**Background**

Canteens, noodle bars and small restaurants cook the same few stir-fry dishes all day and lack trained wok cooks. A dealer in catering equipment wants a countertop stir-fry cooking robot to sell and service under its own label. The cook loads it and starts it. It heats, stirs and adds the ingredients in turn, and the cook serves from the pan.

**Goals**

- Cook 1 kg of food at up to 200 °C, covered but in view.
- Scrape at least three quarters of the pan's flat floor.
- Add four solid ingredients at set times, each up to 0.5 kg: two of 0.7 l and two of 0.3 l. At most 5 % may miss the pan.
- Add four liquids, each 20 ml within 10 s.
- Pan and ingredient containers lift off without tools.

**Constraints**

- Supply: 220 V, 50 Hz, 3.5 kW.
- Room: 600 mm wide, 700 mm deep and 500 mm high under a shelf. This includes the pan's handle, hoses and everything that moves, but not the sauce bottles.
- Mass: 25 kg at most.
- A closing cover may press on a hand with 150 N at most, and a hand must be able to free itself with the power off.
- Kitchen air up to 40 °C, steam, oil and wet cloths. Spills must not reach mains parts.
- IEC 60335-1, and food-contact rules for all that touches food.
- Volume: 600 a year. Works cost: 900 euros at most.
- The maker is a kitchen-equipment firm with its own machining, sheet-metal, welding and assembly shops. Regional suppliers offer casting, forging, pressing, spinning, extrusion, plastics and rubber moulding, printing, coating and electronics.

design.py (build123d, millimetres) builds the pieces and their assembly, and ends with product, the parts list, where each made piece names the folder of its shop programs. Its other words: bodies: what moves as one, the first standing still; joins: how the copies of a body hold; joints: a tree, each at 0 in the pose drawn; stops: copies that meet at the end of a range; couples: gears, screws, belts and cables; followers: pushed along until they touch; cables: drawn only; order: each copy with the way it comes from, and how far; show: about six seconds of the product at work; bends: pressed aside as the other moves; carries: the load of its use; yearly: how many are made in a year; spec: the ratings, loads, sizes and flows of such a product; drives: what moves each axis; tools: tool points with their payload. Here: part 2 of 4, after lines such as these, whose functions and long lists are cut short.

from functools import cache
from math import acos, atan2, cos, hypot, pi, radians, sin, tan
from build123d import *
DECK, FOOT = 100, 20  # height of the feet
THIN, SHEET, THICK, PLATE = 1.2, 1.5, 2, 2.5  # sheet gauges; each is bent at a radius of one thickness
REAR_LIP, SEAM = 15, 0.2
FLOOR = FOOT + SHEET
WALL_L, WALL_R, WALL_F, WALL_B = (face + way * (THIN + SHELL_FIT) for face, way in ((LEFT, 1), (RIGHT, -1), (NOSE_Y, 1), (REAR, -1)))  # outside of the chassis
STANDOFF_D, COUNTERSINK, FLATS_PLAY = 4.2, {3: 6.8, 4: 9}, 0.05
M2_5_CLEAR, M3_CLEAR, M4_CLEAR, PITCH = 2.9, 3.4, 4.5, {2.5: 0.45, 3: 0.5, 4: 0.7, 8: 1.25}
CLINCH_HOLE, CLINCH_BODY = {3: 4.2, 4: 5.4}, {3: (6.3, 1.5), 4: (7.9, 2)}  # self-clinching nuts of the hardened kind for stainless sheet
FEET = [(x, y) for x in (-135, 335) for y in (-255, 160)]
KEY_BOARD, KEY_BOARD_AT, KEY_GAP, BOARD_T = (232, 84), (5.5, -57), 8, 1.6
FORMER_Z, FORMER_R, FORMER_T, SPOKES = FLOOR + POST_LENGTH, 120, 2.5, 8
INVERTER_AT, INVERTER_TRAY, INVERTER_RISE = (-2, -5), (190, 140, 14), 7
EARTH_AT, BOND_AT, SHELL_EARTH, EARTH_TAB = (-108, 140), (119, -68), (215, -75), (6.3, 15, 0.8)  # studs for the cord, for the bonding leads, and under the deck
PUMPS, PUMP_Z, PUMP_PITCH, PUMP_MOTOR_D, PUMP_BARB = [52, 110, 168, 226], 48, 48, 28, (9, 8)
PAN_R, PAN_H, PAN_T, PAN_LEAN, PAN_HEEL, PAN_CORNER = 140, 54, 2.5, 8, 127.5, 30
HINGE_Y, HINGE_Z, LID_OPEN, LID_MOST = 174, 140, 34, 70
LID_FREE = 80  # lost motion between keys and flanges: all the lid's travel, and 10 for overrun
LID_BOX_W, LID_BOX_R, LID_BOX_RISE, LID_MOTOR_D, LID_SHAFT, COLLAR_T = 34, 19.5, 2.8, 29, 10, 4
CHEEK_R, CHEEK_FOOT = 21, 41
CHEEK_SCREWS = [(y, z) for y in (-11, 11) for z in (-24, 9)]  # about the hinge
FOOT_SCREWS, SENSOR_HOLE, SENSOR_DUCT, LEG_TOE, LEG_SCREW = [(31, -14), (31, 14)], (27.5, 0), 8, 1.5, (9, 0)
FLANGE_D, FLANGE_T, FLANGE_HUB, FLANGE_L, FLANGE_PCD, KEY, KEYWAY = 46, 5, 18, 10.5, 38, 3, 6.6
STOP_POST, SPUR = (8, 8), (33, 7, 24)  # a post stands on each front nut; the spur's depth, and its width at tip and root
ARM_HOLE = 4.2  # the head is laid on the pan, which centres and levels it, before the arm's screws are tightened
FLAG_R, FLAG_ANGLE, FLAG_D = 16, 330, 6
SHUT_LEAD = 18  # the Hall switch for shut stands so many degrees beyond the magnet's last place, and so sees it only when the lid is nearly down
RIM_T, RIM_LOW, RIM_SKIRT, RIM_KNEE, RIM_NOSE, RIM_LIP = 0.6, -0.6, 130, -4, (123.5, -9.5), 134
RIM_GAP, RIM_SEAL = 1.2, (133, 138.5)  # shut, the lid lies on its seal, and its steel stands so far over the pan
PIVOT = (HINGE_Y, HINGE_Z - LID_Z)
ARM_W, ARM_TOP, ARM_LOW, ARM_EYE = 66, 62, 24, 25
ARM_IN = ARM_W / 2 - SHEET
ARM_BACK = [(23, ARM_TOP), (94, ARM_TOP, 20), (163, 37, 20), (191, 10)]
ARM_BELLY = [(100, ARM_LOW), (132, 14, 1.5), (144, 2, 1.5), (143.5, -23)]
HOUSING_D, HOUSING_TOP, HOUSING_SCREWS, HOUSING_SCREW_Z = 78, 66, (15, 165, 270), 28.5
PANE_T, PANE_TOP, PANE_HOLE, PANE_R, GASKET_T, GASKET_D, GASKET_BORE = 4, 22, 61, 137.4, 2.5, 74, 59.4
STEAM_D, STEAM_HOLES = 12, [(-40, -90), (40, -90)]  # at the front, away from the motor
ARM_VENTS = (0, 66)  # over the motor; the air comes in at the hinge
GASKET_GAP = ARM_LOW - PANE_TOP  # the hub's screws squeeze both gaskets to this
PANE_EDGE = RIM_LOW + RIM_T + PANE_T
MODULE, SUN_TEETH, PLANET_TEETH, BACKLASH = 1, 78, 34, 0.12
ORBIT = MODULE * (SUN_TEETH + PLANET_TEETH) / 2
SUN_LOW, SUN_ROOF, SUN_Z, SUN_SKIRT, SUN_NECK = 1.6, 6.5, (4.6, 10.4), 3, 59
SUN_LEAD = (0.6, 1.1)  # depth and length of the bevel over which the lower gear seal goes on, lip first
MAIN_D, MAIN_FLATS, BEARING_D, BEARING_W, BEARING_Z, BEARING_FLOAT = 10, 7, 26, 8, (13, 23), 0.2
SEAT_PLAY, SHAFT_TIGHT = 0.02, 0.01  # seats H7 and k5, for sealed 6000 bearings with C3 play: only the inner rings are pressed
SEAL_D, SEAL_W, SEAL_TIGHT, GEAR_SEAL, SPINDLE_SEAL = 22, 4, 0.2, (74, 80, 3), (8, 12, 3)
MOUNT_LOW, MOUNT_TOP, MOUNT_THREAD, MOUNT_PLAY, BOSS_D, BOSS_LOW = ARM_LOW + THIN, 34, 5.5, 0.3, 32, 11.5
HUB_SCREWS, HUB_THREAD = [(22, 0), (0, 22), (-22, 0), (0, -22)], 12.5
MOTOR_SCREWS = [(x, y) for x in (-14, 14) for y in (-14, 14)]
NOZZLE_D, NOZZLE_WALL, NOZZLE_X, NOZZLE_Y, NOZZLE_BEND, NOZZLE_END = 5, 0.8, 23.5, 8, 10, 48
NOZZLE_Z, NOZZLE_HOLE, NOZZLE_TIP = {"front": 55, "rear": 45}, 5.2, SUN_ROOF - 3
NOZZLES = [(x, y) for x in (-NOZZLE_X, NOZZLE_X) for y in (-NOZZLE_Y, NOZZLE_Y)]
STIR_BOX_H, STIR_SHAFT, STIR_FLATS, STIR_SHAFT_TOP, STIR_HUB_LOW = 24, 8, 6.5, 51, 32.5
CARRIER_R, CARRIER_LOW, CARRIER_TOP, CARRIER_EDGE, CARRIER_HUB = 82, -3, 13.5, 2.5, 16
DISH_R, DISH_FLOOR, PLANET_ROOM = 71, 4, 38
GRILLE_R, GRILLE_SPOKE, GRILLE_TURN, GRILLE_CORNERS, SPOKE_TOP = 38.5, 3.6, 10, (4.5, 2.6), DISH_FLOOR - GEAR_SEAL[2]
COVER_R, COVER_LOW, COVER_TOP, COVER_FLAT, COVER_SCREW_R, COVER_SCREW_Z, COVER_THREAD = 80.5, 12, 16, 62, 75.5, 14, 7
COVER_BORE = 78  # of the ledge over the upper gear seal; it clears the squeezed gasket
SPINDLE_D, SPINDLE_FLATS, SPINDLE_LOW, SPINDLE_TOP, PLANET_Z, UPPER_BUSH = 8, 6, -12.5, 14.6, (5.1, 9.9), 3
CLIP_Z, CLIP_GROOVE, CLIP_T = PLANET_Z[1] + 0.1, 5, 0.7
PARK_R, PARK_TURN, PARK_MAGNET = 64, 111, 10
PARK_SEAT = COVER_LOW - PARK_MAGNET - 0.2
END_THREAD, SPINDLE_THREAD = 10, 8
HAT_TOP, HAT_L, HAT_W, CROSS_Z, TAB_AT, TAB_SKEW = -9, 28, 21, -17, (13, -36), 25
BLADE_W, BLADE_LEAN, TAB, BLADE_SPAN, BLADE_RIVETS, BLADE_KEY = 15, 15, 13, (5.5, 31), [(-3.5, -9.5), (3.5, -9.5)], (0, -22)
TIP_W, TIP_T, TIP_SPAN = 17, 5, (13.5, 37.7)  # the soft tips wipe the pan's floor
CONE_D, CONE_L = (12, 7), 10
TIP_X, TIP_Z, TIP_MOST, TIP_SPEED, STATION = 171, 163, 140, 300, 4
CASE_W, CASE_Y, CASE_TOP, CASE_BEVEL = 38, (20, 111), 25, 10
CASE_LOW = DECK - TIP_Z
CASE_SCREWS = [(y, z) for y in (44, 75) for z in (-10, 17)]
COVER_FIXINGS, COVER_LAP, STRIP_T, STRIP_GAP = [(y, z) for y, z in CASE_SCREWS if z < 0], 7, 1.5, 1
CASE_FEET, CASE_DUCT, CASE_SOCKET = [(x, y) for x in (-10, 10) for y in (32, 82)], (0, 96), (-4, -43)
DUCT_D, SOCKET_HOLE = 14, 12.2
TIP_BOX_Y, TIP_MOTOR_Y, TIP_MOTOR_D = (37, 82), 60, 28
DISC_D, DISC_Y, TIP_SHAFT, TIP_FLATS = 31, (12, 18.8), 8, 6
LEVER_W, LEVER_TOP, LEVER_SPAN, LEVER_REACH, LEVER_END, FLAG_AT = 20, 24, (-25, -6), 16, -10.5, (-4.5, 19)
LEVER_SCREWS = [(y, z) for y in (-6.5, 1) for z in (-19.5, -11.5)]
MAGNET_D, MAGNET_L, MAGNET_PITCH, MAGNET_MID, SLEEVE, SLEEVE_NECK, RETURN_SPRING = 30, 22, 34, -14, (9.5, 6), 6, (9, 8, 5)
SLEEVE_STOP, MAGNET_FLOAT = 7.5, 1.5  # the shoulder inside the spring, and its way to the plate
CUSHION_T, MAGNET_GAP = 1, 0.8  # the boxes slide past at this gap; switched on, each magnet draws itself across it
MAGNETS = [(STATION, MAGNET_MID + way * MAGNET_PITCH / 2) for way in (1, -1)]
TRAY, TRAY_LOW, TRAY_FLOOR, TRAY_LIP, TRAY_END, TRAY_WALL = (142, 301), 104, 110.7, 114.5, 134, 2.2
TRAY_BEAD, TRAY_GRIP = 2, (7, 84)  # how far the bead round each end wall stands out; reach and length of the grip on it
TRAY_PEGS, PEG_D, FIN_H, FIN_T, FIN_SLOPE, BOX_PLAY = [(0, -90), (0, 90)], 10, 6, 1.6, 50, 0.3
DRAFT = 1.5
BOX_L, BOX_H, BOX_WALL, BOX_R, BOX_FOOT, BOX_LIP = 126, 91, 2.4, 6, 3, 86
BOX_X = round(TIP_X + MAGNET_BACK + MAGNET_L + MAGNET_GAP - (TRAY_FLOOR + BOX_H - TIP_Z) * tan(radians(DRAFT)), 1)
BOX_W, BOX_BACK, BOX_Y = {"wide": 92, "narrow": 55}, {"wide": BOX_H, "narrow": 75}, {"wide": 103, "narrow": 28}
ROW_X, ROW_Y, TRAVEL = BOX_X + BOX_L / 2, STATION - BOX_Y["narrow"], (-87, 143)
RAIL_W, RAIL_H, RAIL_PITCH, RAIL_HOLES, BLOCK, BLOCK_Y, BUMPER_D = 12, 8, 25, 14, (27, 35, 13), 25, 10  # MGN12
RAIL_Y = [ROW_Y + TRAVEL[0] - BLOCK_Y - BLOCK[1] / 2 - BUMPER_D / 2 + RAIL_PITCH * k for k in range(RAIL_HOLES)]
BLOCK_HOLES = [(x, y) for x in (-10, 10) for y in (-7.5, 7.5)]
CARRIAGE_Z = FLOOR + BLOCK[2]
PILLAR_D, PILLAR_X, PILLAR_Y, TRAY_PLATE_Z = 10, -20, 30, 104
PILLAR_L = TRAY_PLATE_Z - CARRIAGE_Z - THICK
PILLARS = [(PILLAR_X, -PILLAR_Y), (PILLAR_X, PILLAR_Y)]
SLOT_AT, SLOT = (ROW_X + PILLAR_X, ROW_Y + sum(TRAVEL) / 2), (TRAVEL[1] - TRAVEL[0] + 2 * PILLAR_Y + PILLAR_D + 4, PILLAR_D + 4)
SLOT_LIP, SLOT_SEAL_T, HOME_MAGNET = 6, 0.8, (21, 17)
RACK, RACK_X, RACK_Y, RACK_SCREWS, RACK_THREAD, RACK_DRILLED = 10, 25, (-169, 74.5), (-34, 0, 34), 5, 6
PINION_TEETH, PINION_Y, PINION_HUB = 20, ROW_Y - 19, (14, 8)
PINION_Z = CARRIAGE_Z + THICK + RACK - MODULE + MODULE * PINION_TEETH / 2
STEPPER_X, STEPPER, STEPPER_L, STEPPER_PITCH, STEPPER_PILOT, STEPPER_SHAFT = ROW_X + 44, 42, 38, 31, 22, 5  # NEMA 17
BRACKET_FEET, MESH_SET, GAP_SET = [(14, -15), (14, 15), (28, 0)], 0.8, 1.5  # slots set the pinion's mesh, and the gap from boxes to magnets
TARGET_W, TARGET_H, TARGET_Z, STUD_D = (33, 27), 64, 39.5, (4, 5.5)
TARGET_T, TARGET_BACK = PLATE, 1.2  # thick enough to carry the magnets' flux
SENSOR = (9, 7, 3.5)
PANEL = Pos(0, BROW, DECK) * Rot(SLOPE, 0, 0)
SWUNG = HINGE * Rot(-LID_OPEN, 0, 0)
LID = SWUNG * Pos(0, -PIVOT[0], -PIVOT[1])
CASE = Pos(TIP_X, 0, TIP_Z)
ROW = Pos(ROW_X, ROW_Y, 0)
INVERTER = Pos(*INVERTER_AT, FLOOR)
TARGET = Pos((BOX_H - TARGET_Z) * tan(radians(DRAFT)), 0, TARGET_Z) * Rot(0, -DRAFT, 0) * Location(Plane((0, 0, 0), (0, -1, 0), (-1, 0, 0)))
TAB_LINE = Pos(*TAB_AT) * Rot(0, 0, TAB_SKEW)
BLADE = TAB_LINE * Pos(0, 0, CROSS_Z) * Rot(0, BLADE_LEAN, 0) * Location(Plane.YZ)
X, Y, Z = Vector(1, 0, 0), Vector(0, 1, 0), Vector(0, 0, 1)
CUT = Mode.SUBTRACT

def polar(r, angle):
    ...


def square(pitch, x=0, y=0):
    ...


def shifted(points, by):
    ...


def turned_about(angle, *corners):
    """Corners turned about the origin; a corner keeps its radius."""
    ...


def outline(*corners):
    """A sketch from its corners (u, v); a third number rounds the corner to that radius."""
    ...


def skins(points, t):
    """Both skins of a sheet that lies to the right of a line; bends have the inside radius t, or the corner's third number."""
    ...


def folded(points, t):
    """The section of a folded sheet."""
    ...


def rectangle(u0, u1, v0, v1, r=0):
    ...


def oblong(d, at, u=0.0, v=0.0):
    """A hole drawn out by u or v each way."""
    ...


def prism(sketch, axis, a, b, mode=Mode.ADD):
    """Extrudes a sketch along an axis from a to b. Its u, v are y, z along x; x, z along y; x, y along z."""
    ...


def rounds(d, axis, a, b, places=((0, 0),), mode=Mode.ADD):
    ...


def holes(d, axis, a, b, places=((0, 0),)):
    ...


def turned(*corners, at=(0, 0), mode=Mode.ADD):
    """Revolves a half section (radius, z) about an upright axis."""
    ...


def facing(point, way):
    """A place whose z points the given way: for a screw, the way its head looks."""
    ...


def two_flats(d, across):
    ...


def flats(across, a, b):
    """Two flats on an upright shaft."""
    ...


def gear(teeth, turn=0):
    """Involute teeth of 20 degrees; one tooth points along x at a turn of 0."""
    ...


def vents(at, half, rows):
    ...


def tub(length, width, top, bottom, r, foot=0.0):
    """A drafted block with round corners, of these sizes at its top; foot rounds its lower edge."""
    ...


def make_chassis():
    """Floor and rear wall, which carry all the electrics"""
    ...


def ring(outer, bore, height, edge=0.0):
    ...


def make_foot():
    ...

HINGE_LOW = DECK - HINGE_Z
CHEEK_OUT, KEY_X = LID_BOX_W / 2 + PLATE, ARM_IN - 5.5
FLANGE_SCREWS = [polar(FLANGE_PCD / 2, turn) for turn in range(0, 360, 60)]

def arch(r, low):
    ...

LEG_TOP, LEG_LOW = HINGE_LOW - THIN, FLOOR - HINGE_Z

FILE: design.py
def make_hinge_leg():
    """Carries a cheek on through the base, so that deck and floor take the lid's moment in their own planes"""
    with BuildPart() as part:
        prism(folded([(LEG_TOE, LEG_LOW + PLATE), (LID_BOX_W / 2, LEG_LOW + PLATE), (LID_BOX_W / 2, LEG_TOP), (CHEEK_FOOT, LEG_TOP)], PLATE), "y", -CHEEK_R, CHEEK_R)
        holes(M4_CLEAR, "z", LEG_TOP - PLATE, LEG_TOP, FOOT_SCREWS)
        holes(SENSOR_DUCT, "z", LEG_TOP - PLATE, LEG_TOP, [SENSOR_HOLE])
        holes(CLINCH_HOLE[4], "z", LEG_LOW, LEG_LOW + PLATE, [LEG_SCREW])
    return part.part


def make_lid_motor():
    low = HINGE_LOW + LID_BOX_RISE
    with BuildPart() as part:
        prism(arch(LID_BOX_R, low), "x", -LID_BOX_W / 2, LID_BOX_W / 2)
        rounds(LID_MOTOR_D, "z", low - 58, low)
        holes(LID_SHAFT + 0.1, "x", -LID_BOX_W, LID_BOX_W)
        holes(4, "x", -LID_BOX_W, LID_BOX_W, CHEEK_SCREWS)
    return part.part


def make_lid_shaft():
    with BuildPart() as part:
        rounds(LID_SHAFT - 0.04, "x", 0.3 - ARM_IN, ARM_IN - 0.3)
        chamfer(part.edges().filter_by(GeomType.CIRCLE), 0.5)
        prism([rectangle(x - 5, x + 5, -KEY / 2, KEY / 2) for x in (-KEY_X, KEY_X)], "z", LID_SHAFT / 2 - 1.8, LID_SHAFT, CUT)
    return part.part


def make_key():
    with BuildPart() as part:
        prism(rectangle(-5, 5, -KEY / 2, KEY / 2), "z", LID_SHAFT / 2 - 1.8, LID_SHAFT / 2 + 1.2)
    return part.part


def flange_section():
    r = LID_SHAFT / 2
    return [(r + 0.4, 0), (FLANGE_D / 2 - 0.5, 0), (FLANGE_D / 2, 0.5), (FLANGE_D / 2, FLANGE_T - 0.3), (FLANGE_D / 2 - 0.3, FLANGE_T), (FLANGE_HUB / 2, FLANGE_T),
            (FLANGE_HUB / 2, FLANGE_L - 0.5), (FLANGE_HUB / 2 - 0.5, FLANGE_L), (r + 0.4, FLANGE_L), (r, FLANGE_L - 0.4), (r, 0.4)]


def keyway_corners():
    """A keyway for a key DIN 6885 3 x 3, opened to a sector."""
    flank = turned_about(LID_FREE / 2, (LID_SHAFT / 2 - 1, KEY / 2 + 0.01), (KEYWAY - 0.2, KEY / 2 + 0.01))
    side = [*flank, *(polar(KEYWAY, (LID_FREE / 2 - 5) * share) for share in (1, 1 / 3))]  # the key passes under the chords between these corners
    return [(u, -v) for u, v in side] + side[::-1]


def make_hinge_flange():
    with BuildPart() as part:
        turned(*flange_section())
        prism(outline(*keyway_corners()), "z", 0, FLANGE_L, CUT)
        holes(3, "z", 0, FLANGE_T, [(v, u) for u, v in FLANGE_SCREWS])
        holes(FLAG_D + 0.1, "z", 0, FLANGE_T, [polar(FLAG_R, FLAG_ANGLE)[::-1]])
    return part.part


# ================================================================ arm
def make_arm_cheek():
    back, _ = skins(ARM_BACK, SHEET)
    (x, y), (depth, tip, root) = FOOT_SCREWS[0], SPUR
    face = y + ((STOP_POST[0] / 2) ** 2 - (ARM_IN - x) ** 2) ** 0.5
    spur = turned_about(LID_MOST, (face, -15), (face, -depth, 1), (face + tip, -depth, 3), (face + root, -15))  # meets its post when the lid is wide open
    with BuildPart() as part:
        with BuildSketch(Plane.YZ):
            add(outline(*back, (PIVOT[0] + 12, PIVOT[1] + 20), (PIVOT[0], PIVOT[1] - 20), (PIVOT[0] - 22, PIVOT[1] - 10), *ARM_BELLY[::-1], (ARM_BACK[0][0], ARM_LOW)))
            with Locations(PIVOT):
                Circle(ARM_EYE)
                add(outline(*spur))
            with Locations(*shifted(FLANGE_SCREWS, PIVOT)):
                Circle(ARM_HOLE / 2, mode=CUT)
        extrude(amount=SHEET)
    return part.part


def make_arm_back():
    with BuildPart() as part:
        prism(folded([(ARM_BACK[0][0] + 2, ARM_TOP), *ARM_BACK[1:]], SHEET), "x", -ARM_IN, ARM_IN)
        holes(HOUSING_D, "z", 0, HOUSING_TOP)
        prism(vents(ARM_VENTS, 20, 4), "z", ARM_TOP - SHEET, ARM_TOP, CUT)
    return part.part


def make_arm_belly():
    with BuildPart() as part:
        prism(folded(ARM_BELLY[::-1], SHEET), "x", -ARM_IN, ARM_IN)
    return part.part


def make_arm_floor():
    """Closes the arm under the motor, and is the washer over the pane's gasket."""
    with BuildPart() as part:
        with BuildSketch(Plane.XY.offset(ARM_LOW)):
            Circle(HOUSING_D / 2 - SEAM)
            add(rectangle(SEAM - ARM_IN, ARM_IN - SEAM, 0, ARM_BELLY[0][0] - 0.5, 1))
            Circle(SUN_NECK / 2 + SEAM, mode=CUT)
        extrude(amount=THIN)
    return part.part


HOUSING_FIXINGS = [facing((*polar(HOUSING_D / 2, turn), HOUSING_SCREW_Z), (*polar(1, turn), 0)) for turn in HOUSING_SCREWS]
HOUSING_NOTCH, NOTCH_R = ARM_TOP - SHEET, 4.5


def make_motor_housing():
    with BuildPart() as part:
        rounds(HOUSING_D, "z", MOUNT_LOW, HOUSING_TOP - SHEET)
        holes(HOUSING_D - 2 * SHEET, "z", MOUNT_LOW, HOUSING_TOP)
        prism(rectangle(-ARM_IN, ARM_IN, 0, HOUSING_NOTCH, NOTCH_R), "y", 0, HOUSING_D, CUT)  # opening to the arm
        with Locations(*HOUSING_FIXINGS):
            Cylinder(M3_CLEAR / 2, 6, mode=CUT)
    return part.part


def make_housing_cap():
    return ring(HOUSING_D - 1, 0, SHEET)


# ================================================================ lid
RIM_R = PAN_R
RIM_SIDE = [(RIM_LIP, PANE_EDGE + RIM_T), (RIM_R, PANE_EDGE + RIM_T, 1.9), (RIM_R, RIM_LOW, 1.9), (RIM_SKIRT, RIM_LOW, 1.2), (RIM_SKIRT, RIM_KNEE, 1.5),
            (*RIM_NOSE, 1.5), (RIM_NOSE[0] - 2, RIM_NOSE[1])]


def make_lid_rim():
    """The coned edge of its skirt finds a pan that stands 10 aside; its lip is rolled over the pane's edge."""
    with BuildPart() as part:
        revolve(Plane.XZ * folded(RIM_SIDE, RIM_T), Axis.Z)
    return part.part


def make_lid_seal():
    """Its clear lip, 3 high when free, is drawn as the lid's weight presses it. It takes up the tolerances of pane, arm and pan,
    and with the hob holds the pan against 2 N m of stirring"""
    near, far = RIM_SEAL
    with BuildPart() as part:
        turned((RIM_SKIRT, RIM_LOW, 1.2), (far, RIM_LOW), (far, RIM_LOW - RIM_GAP), (near, RIM_LOW - RIM_GAP), (RIM_SKIRT, RIM_KNEE + 1))
    return part.part


def make_lid_pane():
    with BuildPart() as part:
        revolve(Plane.XZ * folded([(PANE_HOLE / 2, PANE_TOP), (88, PANE_TOP, 186), (129, PANE_EDGE, 8), (PANE_R, PANE_EDGE)], PANE_T), Axis.Z)
        holes(STEAM_D, "z", 0, PANE_TOP, STEAM_HOLES)
    return part.part


def make_pane_gasket():
    return ring(GASKET_D, GASKET_BORE, GASKET_T)


# ================================================================ stirrer drive
def sun_section():
    seat, tip, body, neck = PANE_TOP - PANE_T - GASKET_GAP, MODULE * (SUN_TEETH + 2) / 2, GEAR_SEAL[0] / 2, SUN_NECK / 2
    bore, floor, (low, high) = BOSS_D / 2 + 0.05, BOSS_LOW - 0.5, SUN_Z
    return [(SEAL_D / 2 + 0.5, SUN_ROOF), (body - 2 * SUN_SKIRT, SUN_ROOF), (body - SUN_SKIRT, SUN_LOW), (body - SUN_LEAD[0], SUN_LOW), (body, SUN_LOW + SUN_LEAD[1]), (body, low),
            (tip, low), (tip, high), (body, high), (body, seat - 0.5), (body - 0.3, seat), (neck, seat), (neck, MOUNT_LOW - 0.5), (neck - 0.5, MOUNT_LOW),
            (bore + 0.5, MOUNT_LOW), (bore, MOUNT_LOW - 0.5), (bore, floor), (SEAL_D / 2, floor), (SEAL_D / 2, SUN_ROOF + 0.5)]


def make_sun_hub():
    """Fixed sun wheel, track of both gear seals and lower clamp of the pane in one. It is the thermal break: 6 K/W from the steam to the motor mount,
    against 1.7 K/W from there to the room, keep the gearbox near 50 C, and at 72 C under its rated load."""
    with BuildPart() as part:
        turned(*sun_section())
        prism(Face(Wire.make_circle(ORBIT), [gear(SUN_TEETH).outer_wire()]), "z", *SUN_Z, CUT)
        holes(NOZZLE_HOLE, "z", SUN_LOW, MOUNT_LOW, NOZZLES)
        tapped_end(4, MOUNT_LOW, HUB_THREAD, -1, HUB_SCREWS)
    return part.part


def mount_section():
    r, boss, seat = HOUSING_D / 2 - SHEET - MOUNT_PLAY, BOSS_D / 2, (BEARING_D + SEAT_PLAY) / 2
    return [(boss - 0.5, BOSS_LOW), (boss, BOSS_LOW + 0.5), (boss, MOUNT_LOW), (r - 0.3, MOUNT_LOW), (r, MOUNT_LOW + 0.3), (r, MOUNT_TOP - 1), (r - 1, MOUNT_TOP),
            (seat + 0.5, MOUNT_TOP), (seat, MOUNT_TOP - 0.5), (seat, BEARING_Z[0]), (SEAL_D / 2, BEARING_Z[0]), (SEAL_D / 2, BOSS_LOW)]


def make_motor_mount():
    """One bore takes both bearings and the gearbox's spigot; its boss centres the sun."""
    with BuildPart() as part:
        turned(*mount_section())
        holes(NOZZLE_HOLE, "z", MOUNT_LOW, MOUNT_TOP, NOZZLES)
        holes(4, "z", MOUNT_LOW, MOUNT_TOP, MOTOR_SCREWS)
        with Locations(*((x, y, MOUNT_TOP) for x, y in HUB_SCREWS)):
            CounterSinkHole(M4_CLEAR / 2, COUNTERSINK[4] / 2, MOUNT_TOP - MOUNT_LOW, 90)
        with Locations(*HOUSING_FIXINGS):
            Hole(1.5, SHEET + MOUNT_PLAY + MOUNT_THREAD)
            Hole((3 - PITCH[3]) / 2, SHEET + MOUNT_PLAY + MOUNT_THREAD + 3 * PITCH[3])
    return part.part


def make_stir_motor():
    """Its spigot centres it in the bearings' bore, and shuts the upper bearing in."""
    spigot = BEARING_Z[1] + BEARING_W + BEARING_FLOAT - MOUNT_TOP
    with BuildPart() as part:
        prism(outline((-20, -20, 12), (20, -20, 12), (20, 38, 3), (-20, 38, 3)), "z", 0, STIR_BOX_H)
        rounds(31, "y", 38, 94, [(0, 10)])
        rounds(BEARING_D - 0.02, "z", spigot, 0)
        holes(SEAL_D, "z", spigot, -1)
        holes(14.1, "z", spigot, STIR_BOX_H - 3)
        holes(24.2, "z", 8, 16)
        holes(M4_CLEAR, "z", 0, STIR_BOX_H, MOTOR_SCREWS)
    return part.part


def make_stir_shaft():
    with BuildPart() as part:
        rounds(14, "z", STIR_HUB_LOW - MOUNT_TOP, STIR_BOX_H - 3.1)
        rounds(24, "z", 8.05, 15.95)
        prism(two_flats(STIR_SHAFT + 0.2, STIR_FLATS + 0.1), "z", STIR_HUB_LOW - MOUNT_TOP, STIR_BOX_H - 6, CUT)
    return part.part


MAIN_LOW, MAIN_SHOULDER, MAIN_FLAT_TOP = CARRIER_LOW + 0.3, DISH_FLOOR, STIR_HUB_LOW - 0.3


def main_section():
    r, collar, top = (MAIN_D + SHAFT_TIGHT) / 2, 6.5, STIR_SHAFT / 2
    return [(0, MAIN_LOW), (r - 0.5, MAIN_LOW), (r, MAIN_LOW + 1.2), (r, BEARING_Z[0] + BEARING_W), (collar, BEARING_Z[0] + BEARING_W), (collar, BEARING_Z[1]),
            (r, BEARING_Z[1]), (r, MAIN_FLAT_TOP - 1), (top, MAIN_FLAT_TOP), (top, STIR_SHAFT_TOP - 0.5), (top - 0.5, STIR_SHAFT_TOP), (0, STIR_SHAFT_TOP)]


def tapped_end(d, z, depth, way, places=((0, 0),)):
    """Blind threads in the end of an upright piece."""
    holes(d, "z", z, z + way * depth, places)
    holes(d - PITCH[d], "z", z, z + way * (depth + 3 * PITCH[d]), places)


def make_main_shaft():
    with BuildPart() as part:
        turned(*main_section())
        flats(MAIN_FLATS, MAIN_LOW, MAIN_SHOULDER)
        flats(STIR_FLATS, MAIN_FLAT_TOP, STIR_SHAFT_TOP)
        tapped_end(4, MAIN_LOW, END_THREAD, 1)
    return part.part


def nozzle(kind):
    """Dosing tube, bedded in silicone all through the sun; its drip tip stands free under it. The pumps run only while the carrier is parked, with its spokes clear of the jets."""
    y, z = NOZZLE_Y * (1 if kind == "rear" else -1), NOZZLE_Z[kind]
    with BuildPart() as part:
        with BuildLine(Plane.YZ):
            FilletPolyline((y, NOZZLE_TIP), (y, z), (NOZZLE_END, z), radius=NOZZLE_BEND)
        with BuildSketch(Plane.XY.offset(NOZZLE_TIP)):
            with Locations((0, y)):
                Circle(NOZZLE_D / 2)
                Circle(NOZZLE_D / 2 - NOZZLE_WALL, mode=CUT)
        sweep()
    return part.part


def make_front_nozzle():
    return nozzle("front")


def make_rear_nozzle():
    return nozzle("rear")


SPINDLES = [(-ORBIT, 0), (ORBIT, 0)]
COVER_SCREWS = [polar(COVER_SCREW_R, turn) for turn in range(30, 360, 60)]
PARK_AT, PARK_POCKET = polar(PARK_R, PARK_TURN), polar(PARK_R, PARK_TURN + GRILLE_TURN)  # parked, two spokes lie along the hinge


def carrier_section():
    return [(0, CARRIER_LOW), (CARRIER_R, CARRIER_LOW, CARRIER_EDGE), (CARRIER_R, CARRIER_TOP), (COVER_R, CARRIER_TOP), (COVER_R, COVER_LOW), (DISH_R, COVER_LOW), (DISH_R, DISH_FLOOR), (0, DISH_FLOOR)]


def make_carrier():
    """The dark disc under the pane, which the main shaft turns by the six spokes of its grille. With its cover and the two gear seals it is a shut gear case,
    packed with food-grade grease; its outside is smooth, and has no hollow that holds liquid. Both lips point up: the lower one at the grease, the upper one at the condensate."""
    with BuildSketch() as windows:
        Circle(GRILLE_R)
        with PolarLocations(0, 3, GRILLE_TURN):
            Rectangle(2 * CARRIER_R, GRILLE_SPOKE, mode=CUT)
        corners = windows.vertices().sort_by_distance((0, 0, 0))
        fillet(corners[6:], GRILLE_CORNERS[1])
        fillet(windows.vertices().sort_by_distance((0, 0, 0))[:6], GRILLE_CORNERS[0])
    with BuildPart() as part:
        turned(*carrier_section())
        turned((CARRIER_HUB / 2, SPOKE_TOP), (GEAR_SEAL[1] / 2, SPOKE_TOP), (GEAR_SEAL[1] / 2, DISH_FLOOR), (CARRIER_HUB / 2, DISH_FLOOR), mode=CUT)
        prism(windows.sketch, "z", CARRIER_LOW, SPOKE_TOP, CUT)
        prism(two_flats(MAIN_D + FLATS_PLAY, MAIN_FLATS + FLATS_PLAY), "z", CARRIER_LOW, DISH_FLOOR, CUT)
        holes(PLANET_ROOM, "z", DISH_FLOOR, COVER_LOW, SPINDLES)
        holes(SPINDLE_D + 2, "z", CARRIER_LOW, DISH_FLOOR, SPINDLES)
        holes(SPINDLE_SEAL[1], "z", CARRIER_LOW, CARRIER_LOW + SPINDLE_SEAL[2], SPINDLES)
        holes(PARK_MAGNET + 0.1, "z", PARK_SEAT, DISH_FLOOR, [PARK_POCKET])
        tapped_end(3, COVER_LOW, COVER_THREAD, -1, COVER_SCREWS)
    return part.part


def cover_section():
    r, bore, seat, ledge = COVER_R - 0.05, COVER_BORE / 2, GEAR_SEAL[1] / 2, COVER_LOW + GEAR_SEAL[2]
    return [(seat + 0.3, COVER_LOW), (r - 0.3, COVER_LOW), (r, COVER_LOW + 0.3), (r, CARRIER_TOP), (COVER_FLAT, COVER_TOP), (bore, COVER_TOP), (bore, ledge), (seat, ledge), (seat, COVER_LOW + 0.3)]


def make_carrier_cover():
    """Bedded in silicone in the carrier's rim; condensate runs off its cone. Its gear seal is pressed in from below, against the ledge."""
    with BuildPart() as part:
        turned(*cover_section())
        holes(SPINDLE_FLATS + 2, "z", COVER_LOW, COVER_LOW + UPPER_BUSH, SPINDLES)
        with Locations(*((x, y, COVER_TOP) for x, y in COVER_SCREWS)):
            CounterSinkHole(M3_CLEAR / 2, COUNTERSINK[3] / 2 + COVER_TOP - COVER_SCREW_Z, COVER_TOP - COVER_LOW, 90)
    return part.part


def make_planet():
    with BuildPart() as part:
        prism(gear(PLANET_TEETH), "z", *PLANET_Z)
        prism(two_flats(SPINDLE_D + FLATS_PLAY, SPINDLE_FLATS + FLATS_PLAY), "z", *PLANET_Z, CUT)
    return part.part


def spindle_section():
    """The seal goes on last, back first, over the long bevel at the lower end and a fitting sleeve on the flats."""
    r, top, groove = (SPINDLE_D - 0.03) / 2, (SPINDLE_FLATS - 0.03) / 2, CLIP_GROOVE / 2
    return [(0, SPINDLE_LOW), (r - 0.6, SPINDLE_LOW), (r, SPINDLE_LOW + 1.4), (r, PLANET_Z[1] - 0.1), (top, PLANET_Z[1] - 0.1), (top, CLIP_Z), (groove, CLIP_Z), (groove, CLIP_Z + CLIP_T + 0.05),
            (top, CLIP_Z + CLIP_T + 0.05), (top, SPINDLE_TOP - 0.4), (top - 0.4, SPINDLE_TOP), (0, SPINDLE_TOP)]


def make_spindle():
    with BuildPart() as part:
        turned(*spindle_section())
        flats(SPINDLE_FLATS, SPINDLE_LOW, HAT_TOP)
        flats(SPINDLE_FLATS, *PLANET_Z)
        tapped_end(3, SPINDLE_LOW, SPINDLE_THREAD, 1)
    return part.part


# ================================================================ stirrers
def make_cross_arm():
    """A top hat with two arms, set off like a pinwheel; each arm ends in a skew tab for its blade."""
    tab_end = (-TAB * sin(radians(BLADE_LEAN)), CROSS_Z - TAB * cos(radians(BLADE_LEAN)))
    root, brim, half = -7, -HAT_W / 2 - 6, BLADE_W / 2
    by_tab = lambda x, y: tuple((TAB_LINE * Pos(x, y)).position)[:2]
    with BuildPart() as part:
        prism(folded([(brim, CROSS_Z), (-HAT_W / 2, CROSS_Z), (-HAT_W / 2, HAT_TOP), (0, HAT_TOP)], THICK), "x", -HAT_L / 2, HAT_L / 2)
        arm = outline((-HAT_L / 2, brim), (*by_tab(-22, -half), 12), by_tab(root, -half), by_tab(root, half), (HAT_L / 4, brim))
        prism(arm, "z", CROSS_Z - THICK, CROSS_Z)
        extrude(TAB_LINE * (Plane.XZ * folded([(root, CROSS_Z), (0, CROSS_Z), tab_end], THICK)), amount=half, both=True)
        with Locations(*(BLADE * Pos(*place) for place in BLADE_RIVETS)):
            Cylinder(1.05, 2.2 * THICK, mode=CUT)
        add(part.part, rotation=(0, 0, 180))
        prism(two_flats(SPINDLE_D + 0.15, SPINDLE_FLATS + 0.15), "z", HAT_TOP - THICK, HAT_TOP, CUT)
    return part.part


def tongue(width, span, r):
    return outline((-width / 2, -span[0], r), (-width / 2, -span[1], width / 2 - 0.5), (width / 2, -span[1], width / 2 - 0.5), (width / 2, -span[0], r))


def make_blade():
    """Spring strip, which gives and comes back when it meets a bone."""
    with BuildPart() as part:
        prism(tongue(BLADE_W - 1, BLADE_SPAN, 1), "z", 0, THIN)
        holes(2.1, "z", 0, THIN, BLADE_RIVETS)
        holes(4.5, "z", 0, THIN, [BLADE_KEY])  # the silicone locks through it
    return part.part


def make_blade_tip():
    with BuildPart() as part:
        prism(tongue(TIP_W, TIP_SPAN, 1.5), "z", (THIN - TIP_T) / 2, (THIN + TIP_T) / 2)
        chamfer(part.edges().filter_by(Axis.Z, reverse=True), 1)
        add(make_blade(), mode=CUT)
    return part.part


def cone_section():
    top = HAT_TOP - THICK
    return [(M3_CLEAR / 2, top - CONE_L), (CONE_D[1] / 2, top - CONE_L), (CONE_D[0] / 2, top - 3), (CONE_D[0] / 2, top), (SPINDLE_D / 2 + 0.1, top), (SPINDLE_D / 2 + 0.1, top - 3), (M3_CLEAR / 2, top - 3)]


def make_cone():
    with BuildPart() as part:
        turned(*cone_section())
    return part.part


# ================================================================ tipper (origin on its axis)
def case_end(inset=0.0):
    side, top = CASE_W / 2 - inset, CASE_TOP - inset
    return [(side, top - CASE_BEVEL), (side - CASE_BEVEL, top)]


def make_tipper_housing():
    side, bend = CASE_W / 2, 2 * SHEET
    with BuildPart() as part:
        prism(folded([(side, CASE_Y[0]), (-side, CASE_Y[0]), (-side, CASE_Y[1]), (side, CASE_Y[1])], SHEET), "z", CASE_LOW + bend + 0.8, CASE_TOP - bend - 0.8)
        tray = folded([(side - 4, CASE_LOW), (-side, CASE_LOW), (-side, CASE_TOP), (side - CASE_BEVEL - SEAM, CASE_TOP)], SHEET)
        prism(tray, "y", CASE_Y[0] + bend + 0.8, CASE_Y[1] - bend - 0.8)
        prism(rectangle(bend + 0.8 - side, side - CASE_BEVEL - SEAM, CASE_Y[0] + SHEET + SEAM, CASE_Y[1] - SHEET - SEAM), "z", CASE_TOP - SHEET, CASE_TOP)
        end = outline((bend + 0.8 - side, CASE_LOW), (side, CASE_LOW), *case_end(), (bend + 0.8 - side, CASE_TOP))
        prism(end, "y", CASE_Y[0], CASE_Y[0] + SHEET)
        prism(end, "y", CASE_Y[1] - SHEET, CASE_Y[1])
        holes(M3_CLEAR, "x", -side, SHEET - side, CASE_SCREWS)
        holes(TIP_SHAFT + 2, "y", CASE_Y[0], CASE_Y[0] + SHEET)
        holes(SOCKET_HOLE, "y", CASE_Y[0], CASE_Y[0] + SHEET, [CASE_SOCKET])
        holes(CLINCH_HOLE[3], "z", CASE_LOW, CASE_LOW + SHEET, CASE_FEET)
        holes(DUCT_D, "z", CASE_LOW, CASE_LOW + SHEET, [CASE_DUCT])
    return part.part


LAP_X, LAP_Z, COVER_Y = CASE_W / 2 - CASE_BEVEL - COVER_LAP, CASE_TOP - SHEET - STRIP_GAP, (CASE_Y[0] + SHEET + SEAM, CASE_Y[1] - SHEET - SEAM)


def make_tipper_cover():
    """Its top edge lies under the housing's roof, on a foam strip, so that what runs off the roof runs on down its bevel."""
    shoulder, top = case_end()
    with BuildPart() as part:
        prism(folded([(LAP_X, LAP_Z), (top[0] + top[1] - LAP_Z, LAP_Z), shoulder, (CASE_W / 2, CASE_LOW + SEAM)], SHEET), "y", *COVER_Y)
        holes(M3_CLEAR, "x", 0, CASE_W, COVER_FIXINGS)
    return part.part


def make_tipper_strip():
    with BuildPart() as part:
        prism(rectangle(LAP_X, LAP_X + COVER_LAP - 1, *COVER_Y), "z", LAP_Z, LAP_Z + STRIP_T)
    return part.part


def make_tipper_motor():
    side, top = CASE_W / 2 - SHEET, LAP_Z - SHEET - 0.5
    with BuildPart() as part:
        prism(outline((-side, -18), (side, -18), (side, 10), (side - 11, top), (-side, top)), "y", *TIP_BOX_Y)
        rounds(TIP_MOTOR_D, "z", -60, -18, [(0, TIP_MOTOR_Y)])
        holes(TIP_SHAFT + 0.1, "y", TIP_BOX_Y[0], TIP_BOX_Y[0] + 19)
        holes(3, "x", -side, 8 - side, CASE_SCREWS)
        holes(3, "x", side - 8, side, COVER_FIXINGS)
    return part.part


def make_tipper_shaft():
    with BuildPart() as part:
        rounds(TIP_SHAFT - 0.02, "y", DISC_Y[0] + 0.3, TIP_BOX_Y[0] + 18.9)
        prism([rectangle(way * TIP_SHAFT, way * TIP_FLATS / 2, *DISC_Y) for way in (-1, 1)], "z", -TIP_SHAFT, TIP_SHAFT, CUT)
    return part.part


DISC_T = DISC_Y[1] - DISC_Y[0]


def disc_section():
    r = DISC_D / 2
    return [(0, 0), (r - 0.8, 0), (r, 0.8), (r, DISC_T - 0.8), (r - 0.8, DISC_T), (0, DISC_T)]


def make_tipper_disc():
    """Two flats take the torque, and their shoulders place it; the set screw only keeps it on"""
    with BuildPart() as part:
        turned(*disc_section())
        prism(Rot(0, 0, 90) * two_flats(TIP_SHAFT + FLATS_PLAY, TIP_FLATS + FLATS_PLAY), "z", 0, DISC_T, CUT)
        holes(4, "x", -DISC_D, 0, [(0, DISC_T / 2)])
    return part.part


def make_tipper_lever():
    half, (low, high) = LEVER_W / 2, LEVER_SPAN
    with BuildPart() as part:
        prism(folded([(0, DISC_Y[0]), (LEVER_REACH, DISC_Y[0]), (LEVER_REACH, LEVER_END)], PLATE), "z", low, high)
        waisted = outline((half - 1, low), (half - 1, 2, 30), (half, LEVER_TOP, half - 0.5), (-half - 0.5, LEVER_TOP, half - 0.5), (-half - 0.5, 8, 20), (2 - half, -1, 22),
                          (-half - 1, -13, 20), (-half - 1, low, 8))
        prism(waisted, "y", DISC_Y[0] - PLATE, DISC_Y[0])
        holes(M3_CLEAR, "y", 0, DISC_Y[0], [FLAG_AT])
        holes(M2_5_CLEAR, "x", LEVER_REACH - PLATE, LEVER_REACH, LEVER_SCREWS)
    return part.part


GUARD_Y, LEAD_Y = STATION - MAGNET_D / 2 - 5, STATION + 12


def make_magnet_plate():
    """Carries the two magnets; its front flange guards their leads."""
    r, (top, low) = MAGNET_D / 2, (z for _, z in MAGNETS)
    through = ("x", LEVER_REACH, LEVER_REACH + PLATE)
    with BuildPart() as part:
        prism(rectangle(STATION - r, STATION + r, low - r, top + r, r), *through)
        prism(folded([(LEVER_REACH + 15, GUARD_Y), (LEVER_REACH, GUARD_Y), (LEVER_REACH, STATION)], PLATE), "z", low, top)
        prism(rectangle(LEAD_Y - 2.5, LEAD_Y + 10, MAGNET_MID - 2.5, MAGNET_MID + 2.5, 2.5), *through, CUT)  # way for the leads
        holes(SLEEVE_NECK + 0.3, *through, MAGNETS)
        holes(2.5, *through, LEVER_SCREWS)
    return part.part

def sleeve_section():
    r, stop, neck, bore, head, end = SLEEVE[0] / 2, SLEEVE_STOP / 2, SLEEVE_NECK / 2, 2.1, -RETURN_SPRING[2], PLATE + CUSHION_T
    return [(bore, -SLEEVE[1]), (r, -SLEEVE[1]), (r, head), (stop, head), (stop, -MAGNET_FLOAT), (neck, -MAGNET_FLOAT), (neck, end - 0.2), (neck - 0.2, end), (bore, end)]


def make_magnet_sleeve():
    """The screw clamps it to the magnet. A spring of 2 N under its head holds the magnet back on its cushion; 5 N of pull at the running gap
    bring the magnet forward until it lies flat on a box's plate. Its shoulder centres the spring, and meets the magnet plate to carry a lifted box."""
    with BuildPart() as part:
        turned(*sleeve_section())
    return part.part


def make_electromagnet():
    with BuildPart() as part:
        turned((2, 0), (MAGNET_D / 2, 0, 0.5), (MAGNET_D / 2, MAGNET_L, 0.5), (13, MAGNET_L), (13, MAGNET_L - 0.3), (6, MAGNET_L - 0.3), (6, MAGNET_L), (0, MAGNET_L), (0, 10), (2, 10))
    return part.part


def make_flag_magnet():
    with BuildPart() as part:
        turned((1.5, 0), (3, 0), (3, DISC_T), (0, DISC_T), (0, 4.5), (1.5, 4.5))
    return part.part


# ================================================================ shuttle
def make_rail():
    with BuildPart() as part:
        half = RAIL_W / 2
        prism(outline((-half, 0), (half, 0), (half, 4), (half - 1, 5), (half, 6), (half, RAIL_H), (-half, RAIL_H), (-half, 6), (1 - half, 5), (-half, 4)), "y", RAIL_Y[0] - 10, RAIL_Y[-1] + 10)
        holes(3.5, "z", 0, RAIL_H, [(0, y) for y in RAIL_Y])
        holes(6, "z", 3.5, RAIL_H, [(0, y) for y in RAIL_Y])
    return part.part


def make_rail_block():
    width, length, height = BLOCK
    half, top = RAIL_W / 2 + 0.04, RAIL_H + 0.04
    with BuildPart() as part:
        prism(rectangle(-width / 2, width / 2, 3, height), "y", -length / 2, length / 2)
        prism(outline((-half, 0), (half, 0), (half, 4), (half - 1, 5), (half, 6), (half, top), (-half, top), (-half, 6), (1 - half, 5), (-half, 4)), "y", -length, length, CUT)
        holes(3, "z", height - 4, height, BLOCK_HOLES)
    return part.part


CARRIAGE_SCREWS = [place for way in (-1, 1) for place in shifted(BLOCK_HOLES, (0, way * BLOCK_Y))]


def make_carriage():
    half = BLOCK_Y + BLOCK[1] / 2 - 1
    with BuildPart() as part:
        prism(rectangle(PILLAR_X - 7, RACK_X + 7, -half, half, 4), "z", 0, THICK)
        holes(M3_CLEAR, "z", 0, THICK, CARRIAGE_SCREWS + [(RACK_X, y) for y in RACK_SCREWS])
        holes(M4_CLEAR, "z", 0, THICK, PILLARS)
    return part.part


RACK_GAPS = [y for k in range(-60, 60) if RACK_Y[0] + 2 < (y := PINION_Y - ROW_Y + k * pi * MODULE) < RACK_Y[1] - 2]


def make_rack():
    wide, narrow = ((pi * MODULE / 2 + BACKLASH) / 2 + depth * MODULE * tan(radians(20)) for depth in (1, -1.25))
    root = RACK - 2.25 * MODULE
    with BuildPart() as part:
        prism(rectangle(*RACK_Y, 0, RACK), "x", -RACK / 2, RACK / 2)
        prism([outline((y - wide, RACK), (y - narrow, root), (y + narrow, root), (y + wide, RACK)) for y in RACK_GAPS], "x", -RACK / 2, RACK / 2, CUT)
        holes(3, "z", 0, RACK_THREAD, [(0, y) for y in RACK_SCREWS])
        holes(3 - PITCH[3], "z", 0, RACK_DRILLED, [(0, y) for y in RACK_SCREWS])
    return part.part


PINION_SCREW = RACK + PINION_HUB[1] / 2


def pinion_section():
    tip, hub, bore, end = MODULE * (PINION_TEETH + 2) / 2, PINION_HUB[0] / 2, STEPPER_SHAFT / 2, RACK + PINION_HUB[1]
    return [(bore, 0), (tip, 0), (tip, RACK), (hub, RACK), (hub, end - 0.5), (hub - 0.5, end), (bore + 0.3, end), (bore, end - 0.3)]


def make_pinion():
    with BuildPart() as part:
        turned(*pinion_section())
        prism(Face(Wire.make_circle(20), [gear(PINION_TEETH).outer_wire()]), "z", 0, RACK, CUT)
        holes(3, "x", 0, PINION_HUB[0], [(0, PINION_SCREW)])
    return part.part


def make_stepper():
    with BuildPart() as part:
        prism(rectangle(-STEPPER / 2, STEPPER / 2, -STEPPER / 2, STEPPER / 2), "x", 0, STEPPER_L)
        chamfer(part.edges().filter_by(Axis.X), 4)
        rounds(STEPPER_PILOT, "x", -2, 0)
        holes(STEPPER_SHAFT + 0.1, "x", -2, 20)
        holes(3, "x", 0, 5, square(STEPPER_PITCH))
    return part.part


def make_stepper_shaft():
    with BuildPart() as part:
        rounds(STEPPER_SHAFT - 0.02, "x", -24, 19.9)
        prism(rectangle(-3, 3, STEPPER_SHAFT / 2 - 0.5, 4), "x", -24, -5, CUT)
    return part.part


def make_stepper_bracket():
    low, half = FLOOR - PINION_Z, STEPPER / 2 + 2
    with BuildPart() as part:
        prism(folded([(36, low), (-THICK, low), (-THICK, half)], THICK), "y", -half, half)
        fillet(part.edges().filter_by(Axis.X).group_by(Axis.Z)[-1], 3)
        prism([oblong(STEPPER_PILOT + 0.3, (0, 0), v=MESH_SET), *(oblong(M3_CLEAR, place, v=MESH_SET) for place in square(STEPPER_PITCH))], "x", -THICK, 0, CUT)
        holes(M3_CLEAR, "z", low, low + THICK, BRACKET_FEET)
    return part.part


def pillar_section():
    r = PILLAR_D / 2
    return [(0, 0), (r - 0.3, 0), (r, 0.3), (r, PILLAR_L - 0.3), (r - 0.3, PILLAR_L), (0, PILLAR_L)]


def make_pillar():
    with BuildPart() as part:
        turned(*pillar_section())
        tapped_end(4, 0, END_THREAD, 1)
        tapped_end(4, PILLAR_L, END_THREAD, -1)
    return part.part


def make_slot_lip():
    """Keeps spills out of the slot in the deck"""
    with BuildPart() as part:
        with BuildSketch():
            SlotOverall(SLOT[0] + 2 * SLOT_LIP, SLOT[1] + 2 * SLOT_LIP, rotation=90)
            SlotOverall(*SLOT, rotation=90, mode=CUT)
        extrude(amount=PLATE)
    return part.part


def make_slot_seal():
    """Two silicone lips that meet over the slot; the pillars part them as they pass, and they are drawn so"""
    with BuildPart() as part:
        with BuildSketch():
            SlotOverall(SLOT[0] + 2 * SLOT_LIP, SLOT[1] + 2 * SLOT_LIP, rotation=90)
            Rectangle(0.1, SLOT[0], mode=CUT)
            with Locations(*((0, ROW_Y + y - SLOT_AT[1]) for _, y in PILLARS)):
                Circle(PILLAR_D / 2, mode=CUT)
        extrude(amount=SLOT_SEAL_T)
    return part.part


def make_tray_plate():
    with BuildPart() as part:
        prism(rectangle(-42, 42, -105, 105, 8), "z", 0, THICK)
        prism([rectangle(-10, 26, way * 8, way * 72, 6) for way in (-1, 1)], "z", 0, THICK, CUT)
        prism([oblong(M4_CLEAR, place, u=GAP_SET) for place in PILLARS], "z", 0, THICK, CUT)
        holes(PEG_D + 0.2, "z", 0, THICK, TRAY_PEGS[:1])
        prism(oblong(PEG_D + 0.2, TRAY_PEGS[1], v=1), "z", 0, THICK, CUT)  # the plastic tray may grow along it
    return part.part


# ================================================================ tray and boxes
TRAY_RIM = [(-TRAY[0], TRAY_LIP), (3.2 - TRAY[0] / 2, TRAY_LIP), (6 - TRAY[0] / 2, TRAY_END, 5), (TRAY[0] / 2 - 6, TRAY_END, 5), (TRAY[0] / 2 - 3.2, TRAY_LIP), (TRAY[0], TRAY_LIP)]


def above(rim):
    """All that lies over a rim line, seen from the side."""
    return outline(*rim, (rim[-1][0], 300), (rim[0][0], 300))


def fin(a, b):
    """A gable between two places, seen from the side; the round foot of a box that stands at either place lies against its flank."""
    toe = BOX_FOOT * (1 - tan(radians(FIN_SLOPE / 2)))
    run = min(FIN_H / tan(radians(FIN_SLOPE)), (b - a) / 2 + toe - 0.3)
    top = TRAY_FLOOR + run * tan(radians(FIN_SLOPE))
    return outline((a - toe, TRAY_FLOOR), (b + toe, TRAY_FLOOR), (b + toe - run, top), (a - toe + run, top))


def make_tray():
    """Alike end for end and side for side, so it goes on either way round. Its lip passes 3.4 under the lower magnet, and its pegs need a lift of 2."""
    length, width = TRAY
    under, (reach, grip) = TRAY_FLOOR - TRAY_WALL, TRAY_GRIP
    edge = length / 2 - 1.5
    with BuildPart() as beads:
        add(tub(length, width + 2 * TRAY_BEAD, TRAY_END + 1, TRAY_LOW, 3, 1))
        prism(outline((2.5 - edge, TRAY_LOW), (edge - 2.5, TRAY_LOW), (edge - 7, TRAY_END - TRAY_WALL, 3), (7 - edge, TRAY_END - TRAY_WALL, 3)), "y", -width, width, CUT)
        prism(rectangle(-length, length, 2 - width / 2, width / 2 - 2), "z", TRAY_LOW, TRAY_END + 1, CUT)
    with BuildPart() as part:
        add(tub(length, width, TRAY_END + 1, TRAY_LOW, 5, 1))
        add(beads.part)
        ear = outline((-grip / 2 - 16, width / 2), (grip / 2 + 16, width / 2), (grip / 2, width / 2 + reach, 20), (-grip / 2, width / 2 + reach, 20))
        prism([ear, Rot(0, 0, 180) * ear], "z", TRAY_END - TRAY_WALL, TRAY_END)
        add(tub(length - 2 * TRAY_WALL, width - 2 * TRAY_WALL, TRAY_END + 1, TRAY_FLOOR, 5 - TRAY_WALL, 1), mode=CUT)
        prism(above(TRAY_RIM), "y", -width, width, CUT)
        with BuildSketch(Plane.XY.offset(TRAY_LOW)):  # hollow underside
            RectangleRounded(length - 6, width - 6, 2)
        extrude(amount=under - TRAY_LOW, taper=DRAFT, mode=CUT)
        prism([rectangle(x - 0.8, x + 0.8, 2.5 - width / 2, width / 2 - 2.5) for x in (-35, 35)], "z", TRAY_PLATE_Z + THICK, under)
        for place in TRAY_PEGS:
            turned((PEG_D / 2 - 1.6, under), (PEG_D / 2 - 1.5, TRAY_LOW), (PEG_D / 2 - 0.1, TRAY_LOW), (PEG_D / 2, under), at=place)
        # gabled fins between the boxes and along both long walls lead each box home from 5 aside
        inset = (BOX_H + 1 - BOX_FOOT) * tan(radians(DRAFT)) - BOX_PLAY
        spans = sorted((way * BOX_Y[kind] - BOX_W[kind] / 2 + inset, way * BOX_Y[kind] + BOX_W[kind] / 2 - inset) for kind in BOX_W for way in (-1, 1))
        sides = [y for span in spans for y in span][1:-1]
        for x in (-45, 45):
            prism([fin(a, b) for a, b in zip(sides[::2], sides[1::2])], "x", x - FIN_T / 2, x + FIN_T / 2)
        ends = [fin(*sorted((way * (BOX_L / 2 - inset), way * (length / 2 - 3.5)))) for way in (-1, 1)]
        for y in (y for low, high in spans for y in (low + 10, high - 10)):
            prism(ends, "y", y - FIN_T / 2, y + FIN_T / 2)
        # dimples that clear the boxes' gate marks
        holes(12, "z", TRAY_FLOOR - 0.4, TRAY_FLOOR, [(0, way * y) for y in BOX_Y.values() for way in (-1, 1)])
    return part.part


def box_rim(kind):
    back = [(BOX_L + 30, BOX_H)] if BOX_BACK[kind] == BOX_H else [(70, BOX_H, 280), (BOX_L + 30, BOX_H - (BOX_H - BOX_BACK[kind]) * (BOX_L - 40) / (BOX_L - 70))]
    return [(-30, BOX_LIP), (3.5, BOX_LIP), (5.5, BOX_H, 5), *back]


def box(kind):
    """Ingredient box with a pouring lip; its steel plate is moulded into the front wall and held by two flush studs."""
    width, half = BOX_W[kind], TARGET_W[0] / 2 + 4
    with BuildPart() as room:
        with Locations((BOX_L / 2, 0)):
            add(tub(BOX_L - 2 * BOX_WALL, width - 2 * BOX_WALL, BOX_H + 1, BOX_WALL, BOX_R - BOX_WALL, 1))
        pad = TARGET * Pos(0, 0, 0.2 - BOX_WALL) * rectangle(-half, half, -TARGET_H, TARGET_H / 2 + 4)  # covers the plate's back
        extrude(pad, amount=BOX_WALL - 0.2 - TARGET_T - TARGET_BACK, taper=60, mode=CUT)
    with BuildPart() as part:
        with Locations((BOX_L / 2, 0)):
            add(tub(BOX_L, width, BOX_H + 1, 0, BOX_R, BOX_FOOT))
        prism(outline((2, BOX_LIP - 8), (2, BOX_LIP + 1), (-3.2, BOX_LIP + 1), (-2.9, BOX_LIP - 2), (0.2, BOX_LIP - 5)), "y", BOX_R - 1 - width / 2, width / 2 + 1 - BOX_R)
        add(room.part, mode=CUT)
        prism(outline((3, BOX_LIP - 5), (3, BOX_LIP + 1), (-2, BOX_LIP + 1)), "y", BOX_R + 1 - width / 2, width / 2 - 1 - BOX_R, CUT)
        prism(above(box_rim(kind)), "y", -width, width, CUT)
        add(TARGET * make_box_plate(), mode=CUT)
    return part.part


def make_wide_box():
    return box("wide")


def make_narrow_box():
    return box("narrow")


STUDS = [(0, -MAGNET_PITCH / 2), (0, MAGNET_PITCH / 2)]


@cache
def make_box_plate():
    top, low, half = TARGET_W[0] / 2, TARGET_W[1] / 2, TARGET_H / 2
    with BuildPart() as part:
        prism(outline((-top, half, 4), (-top, -4, 80), (-low, -half, 3), (low, -half, 3), (top, -4, 80), (top, half, 4)), "z", -TARGET_T, 0)
        with Locations(*STUDS):
            CounterSinkHole(STUD_D[0] / 2, STUD_D[1] / 2, TARGET_T, 90)
    return part.part


# ================================================================ standard parts
SCREW_HEADS = {"pan": {3: (5.6, 2.4), 4: (8, 3.1)}, "button": {2.5: (4.7, 1.4), 3: (5.7, 1.65), 4: (7.6, 2.2)}, "cap": {3: (5.5, 3), 4: (7, 4)}, "countersunk": {3: (6.72, 1.86), 4: (8.96, 2.48)}}


@cache
def screw(kind, d, length):
    with BuildPart() as part:
        shank, top = [(0, -length), (0.38 * d, -length), (d / 2, 0.12 * d - length)], 0
        if kind == "set":
            turned(*shank, (d / 2, 0), (0, 0))
        else:
            across, high = SCREW_HEADS[kind][d]
            top = 0 if kind == "countersunk" else high
            head = {"pan": [(d / 2, 0), (across / 2, 0), (across / 2, high, 0.6 * high)], "cap": [(d / 2, 0), (across / 2, 0), (across / 2, high, 0.3)],
                    "button": [(d / 2, 0), (across / 2, 0), (across / 2, 0.3 * high), (0.3 * across, high, d / 3)], "countersunk": [(d / 2, -high), (across / 2, 0)]}[kind]
            turned(*shank, *head, (0, top))
        with BuildSketch(Plane.XY.offset(top)):
            if kind == "pan":
                Rectangle(d, 0.7)
                Rectangle(0.7, d)
            else:
                RegularPolygon(0.3 * d, 6, major_radius=False)
        extrude(amount=-0.4 * d, mode=CUT)
    return part.part


@cache
def nut(d, across, height):
    with BuildPart() as part:
        with BuildSketch():
            RegularPolygon(across / 2, 6, major_radius=False)
            Circle(d / 2, mode=CUT)
        extrude(amount=height)
    return part.part


@cache
def lock_nut(d, across, height, total):
    with BuildPart() as part:
        add(nut(d, across, height))
        turned((d / 2, height), (0.47 * across, height), (0.47 * across, total, 0.5), (d / 2, total))
    return part.part


@cache
def clinch_nut(d):
    shank, (body, height) = CLINCH_HOLE[d], CLINCH_BODY[d]
    with BuildPart() as part:
        turned((d / 2, -0.9), (shank / 2, -0.9), (shank / 2, 0), (body / 2, 0), (body / 2, height), (d / 2, height))
    return part.part


@cache
def stud(d, length):
    with BuildPart() as part:
        turned((0, 0), (d / 2, 0), (d / 2, length - 0.12 * d), (0.38 * d, length), (0, length))
    return part.part


@cache
def rivet(d, grip):
    with BuildPart() as part:
        turned((0, 0.6 * d), (0.87 * d, 0.6 * d, 0.58 * d), (0.87 * d, 0), (d / 2, 0), (d / 2, -grip), (0.87 * d, -grip), (0.87 * d, -grip - 0.6 * d, 0.58 * d), (0, -grip - 0.6 * d))
    return part.part


@cache
def bush(bore, length, flange):
    """Flanged polymer bush; the flange stands on z = 0 and the sleeve points down."""
    with BuildPart() as part:
        turned((bore / 2 + 0.02, -length), (bore / 2 + 1, -length), (bore / 2 + 1, 0), (flange / 2, 0), (flange / 2, 1), (bore / 2 + 0.02, 1))
    return part.part


@cache
def lip_seal(bore, outer, width):
    """Its rubber shell is sold larger than the seat."""
    r = (outer + SEAL_TIGHT) / 2
    with BuildPart() as part:
        turned((r, 0), (r, width), (r - 0.8, width), (r - 0.8, 0.7), (bore / 2 + 0.8, 0.7), (bore / 2 + 0.8, width - 0.5), (bore / 2 - 0.1, width - 0.5), (bore / 2 + 0.2, 0))
    return part.part


def o_ring(bore, cord):
    with BuildPart() as part:
        Torus((bore + cord) / 2, cord / 2)
    return part.part


def make_clip():
    with BuildPart() as part:
        add(ring(11, CLIP_GROOVE, CLIP_T))
        prism(outline((0, -2.05), (2, -2.05), (6, -4), (6, 4), (2, 2.05), (0, 2.05)), "z", 0, CLIP_T, CUT)
    return part.part


def make_hall_switch():
    with BuildPart() as part:
        Box(*SENSOR, align=(Align.CENTER, Align.CENTER, Align.MIN))
    return part.part


# ================================================================ assembly
STIRRERS = [LID * Pos(x, y) * Rot(0, 0, teeth * 360 / PLANET_TEETH) for (x, y), teeth in zip(SPINDLES, (-2.5, -0.5))]
BLADES = [stirrer * Rot(0, 0, turn) * BLADE for stirrer in STIRRERS for turn in (0, 180)]
BOXES = {kind: [Pos(BOX_X, ROW_Y + way * BOX_Y[kind], TRAY_FLOOR) for way in (1, -1)] for kind in BOX_W}
KEY_BOARD_PLACE = PANEL * Pos(*KEY_BOARD_AT, -KEY_GAP - BOARD_T)
POWER = INVERTER * Pos(0, 0, INVERTER_RISE)
FORMER = Pos(0, 0, FORMER_Z)
MOTOR = Pos(STEPPER_X, PINION_Y, PINION_Z)
CARRIAGE = ROW * Pos(0, 0, CARRIAGE_Z)
FLAG_ANGLES = [atan2(FLAG_AT[1], FLAG_AT[0]) * 180 / pi + DRAFT + turn for turn in (0, TIP_MOST)]
LID_SENSORS = [polar(FLAG_R, FLAG_ANGLE - turn) for turn in (-SHUT_LEAD, LID_MOST)]
TIP_SENSORS = [polar(hypot(*FLAG_AT), turn) for turn in FLAG_ANGLES]
HOME_AT = (ROW_X + HOME_MAGNET[0], ROW_Y + HOME_MAGNET[1] + TRAVEL[0])
LIFTING = SWUNG * Rot(-LID_FREE / 2, 0, 0)  # the keys lie against the lifting flanks of their keyways
CASE_FRONT = CASE * facing((CASE_SOCKET[0], CASE_Y[0], CASE_SOCKET[1]), -Y)
EARTHS = [(Pos(*EARTH_AT, FLOOR), SHEET, 0), (Pos(*BOND_AT, FLOOR), SHEET, EARTH_TAB[2]), (facing((*SHELL_EARTH, DECK - THIN), -Z), THIN, 0)]  # place, sheet, tab
OUTLETS, INLETS = ([(x + way * PUMP_BARB[0], PUMP_Z + PUMP_BARB[1]) for x in PUMPS] for way in (1, -1))


def rear(place, out=0.0):
    """A place (x, z) on the rear wall, looking out."""
    return facing((place[0], WALL_B + out, place[1]), Y)


def inside_rear(place, depth=0.0):
    return facing((place[0], WALL_B - SHEET - depth, place[1]), -Y)


def copies(piece, places):
    return [place * piece for place in places]


if __name__ == "__main__":
    hall, clip = make_hall_switch(), ring(7.4, 6, 5)
    assembly = Compound(children=[
        # chassis and electrics
        Location() * make_chassis(),  # Chassis-1
        *copies(make_foot(), [Pos(x, y, FOOT) for x, y in FEET]),  # Foot
        *copies(nut(8, 13, 6.8), [Pos(x, y, FLOOR) for x, y in FEET]),  # Foot nut
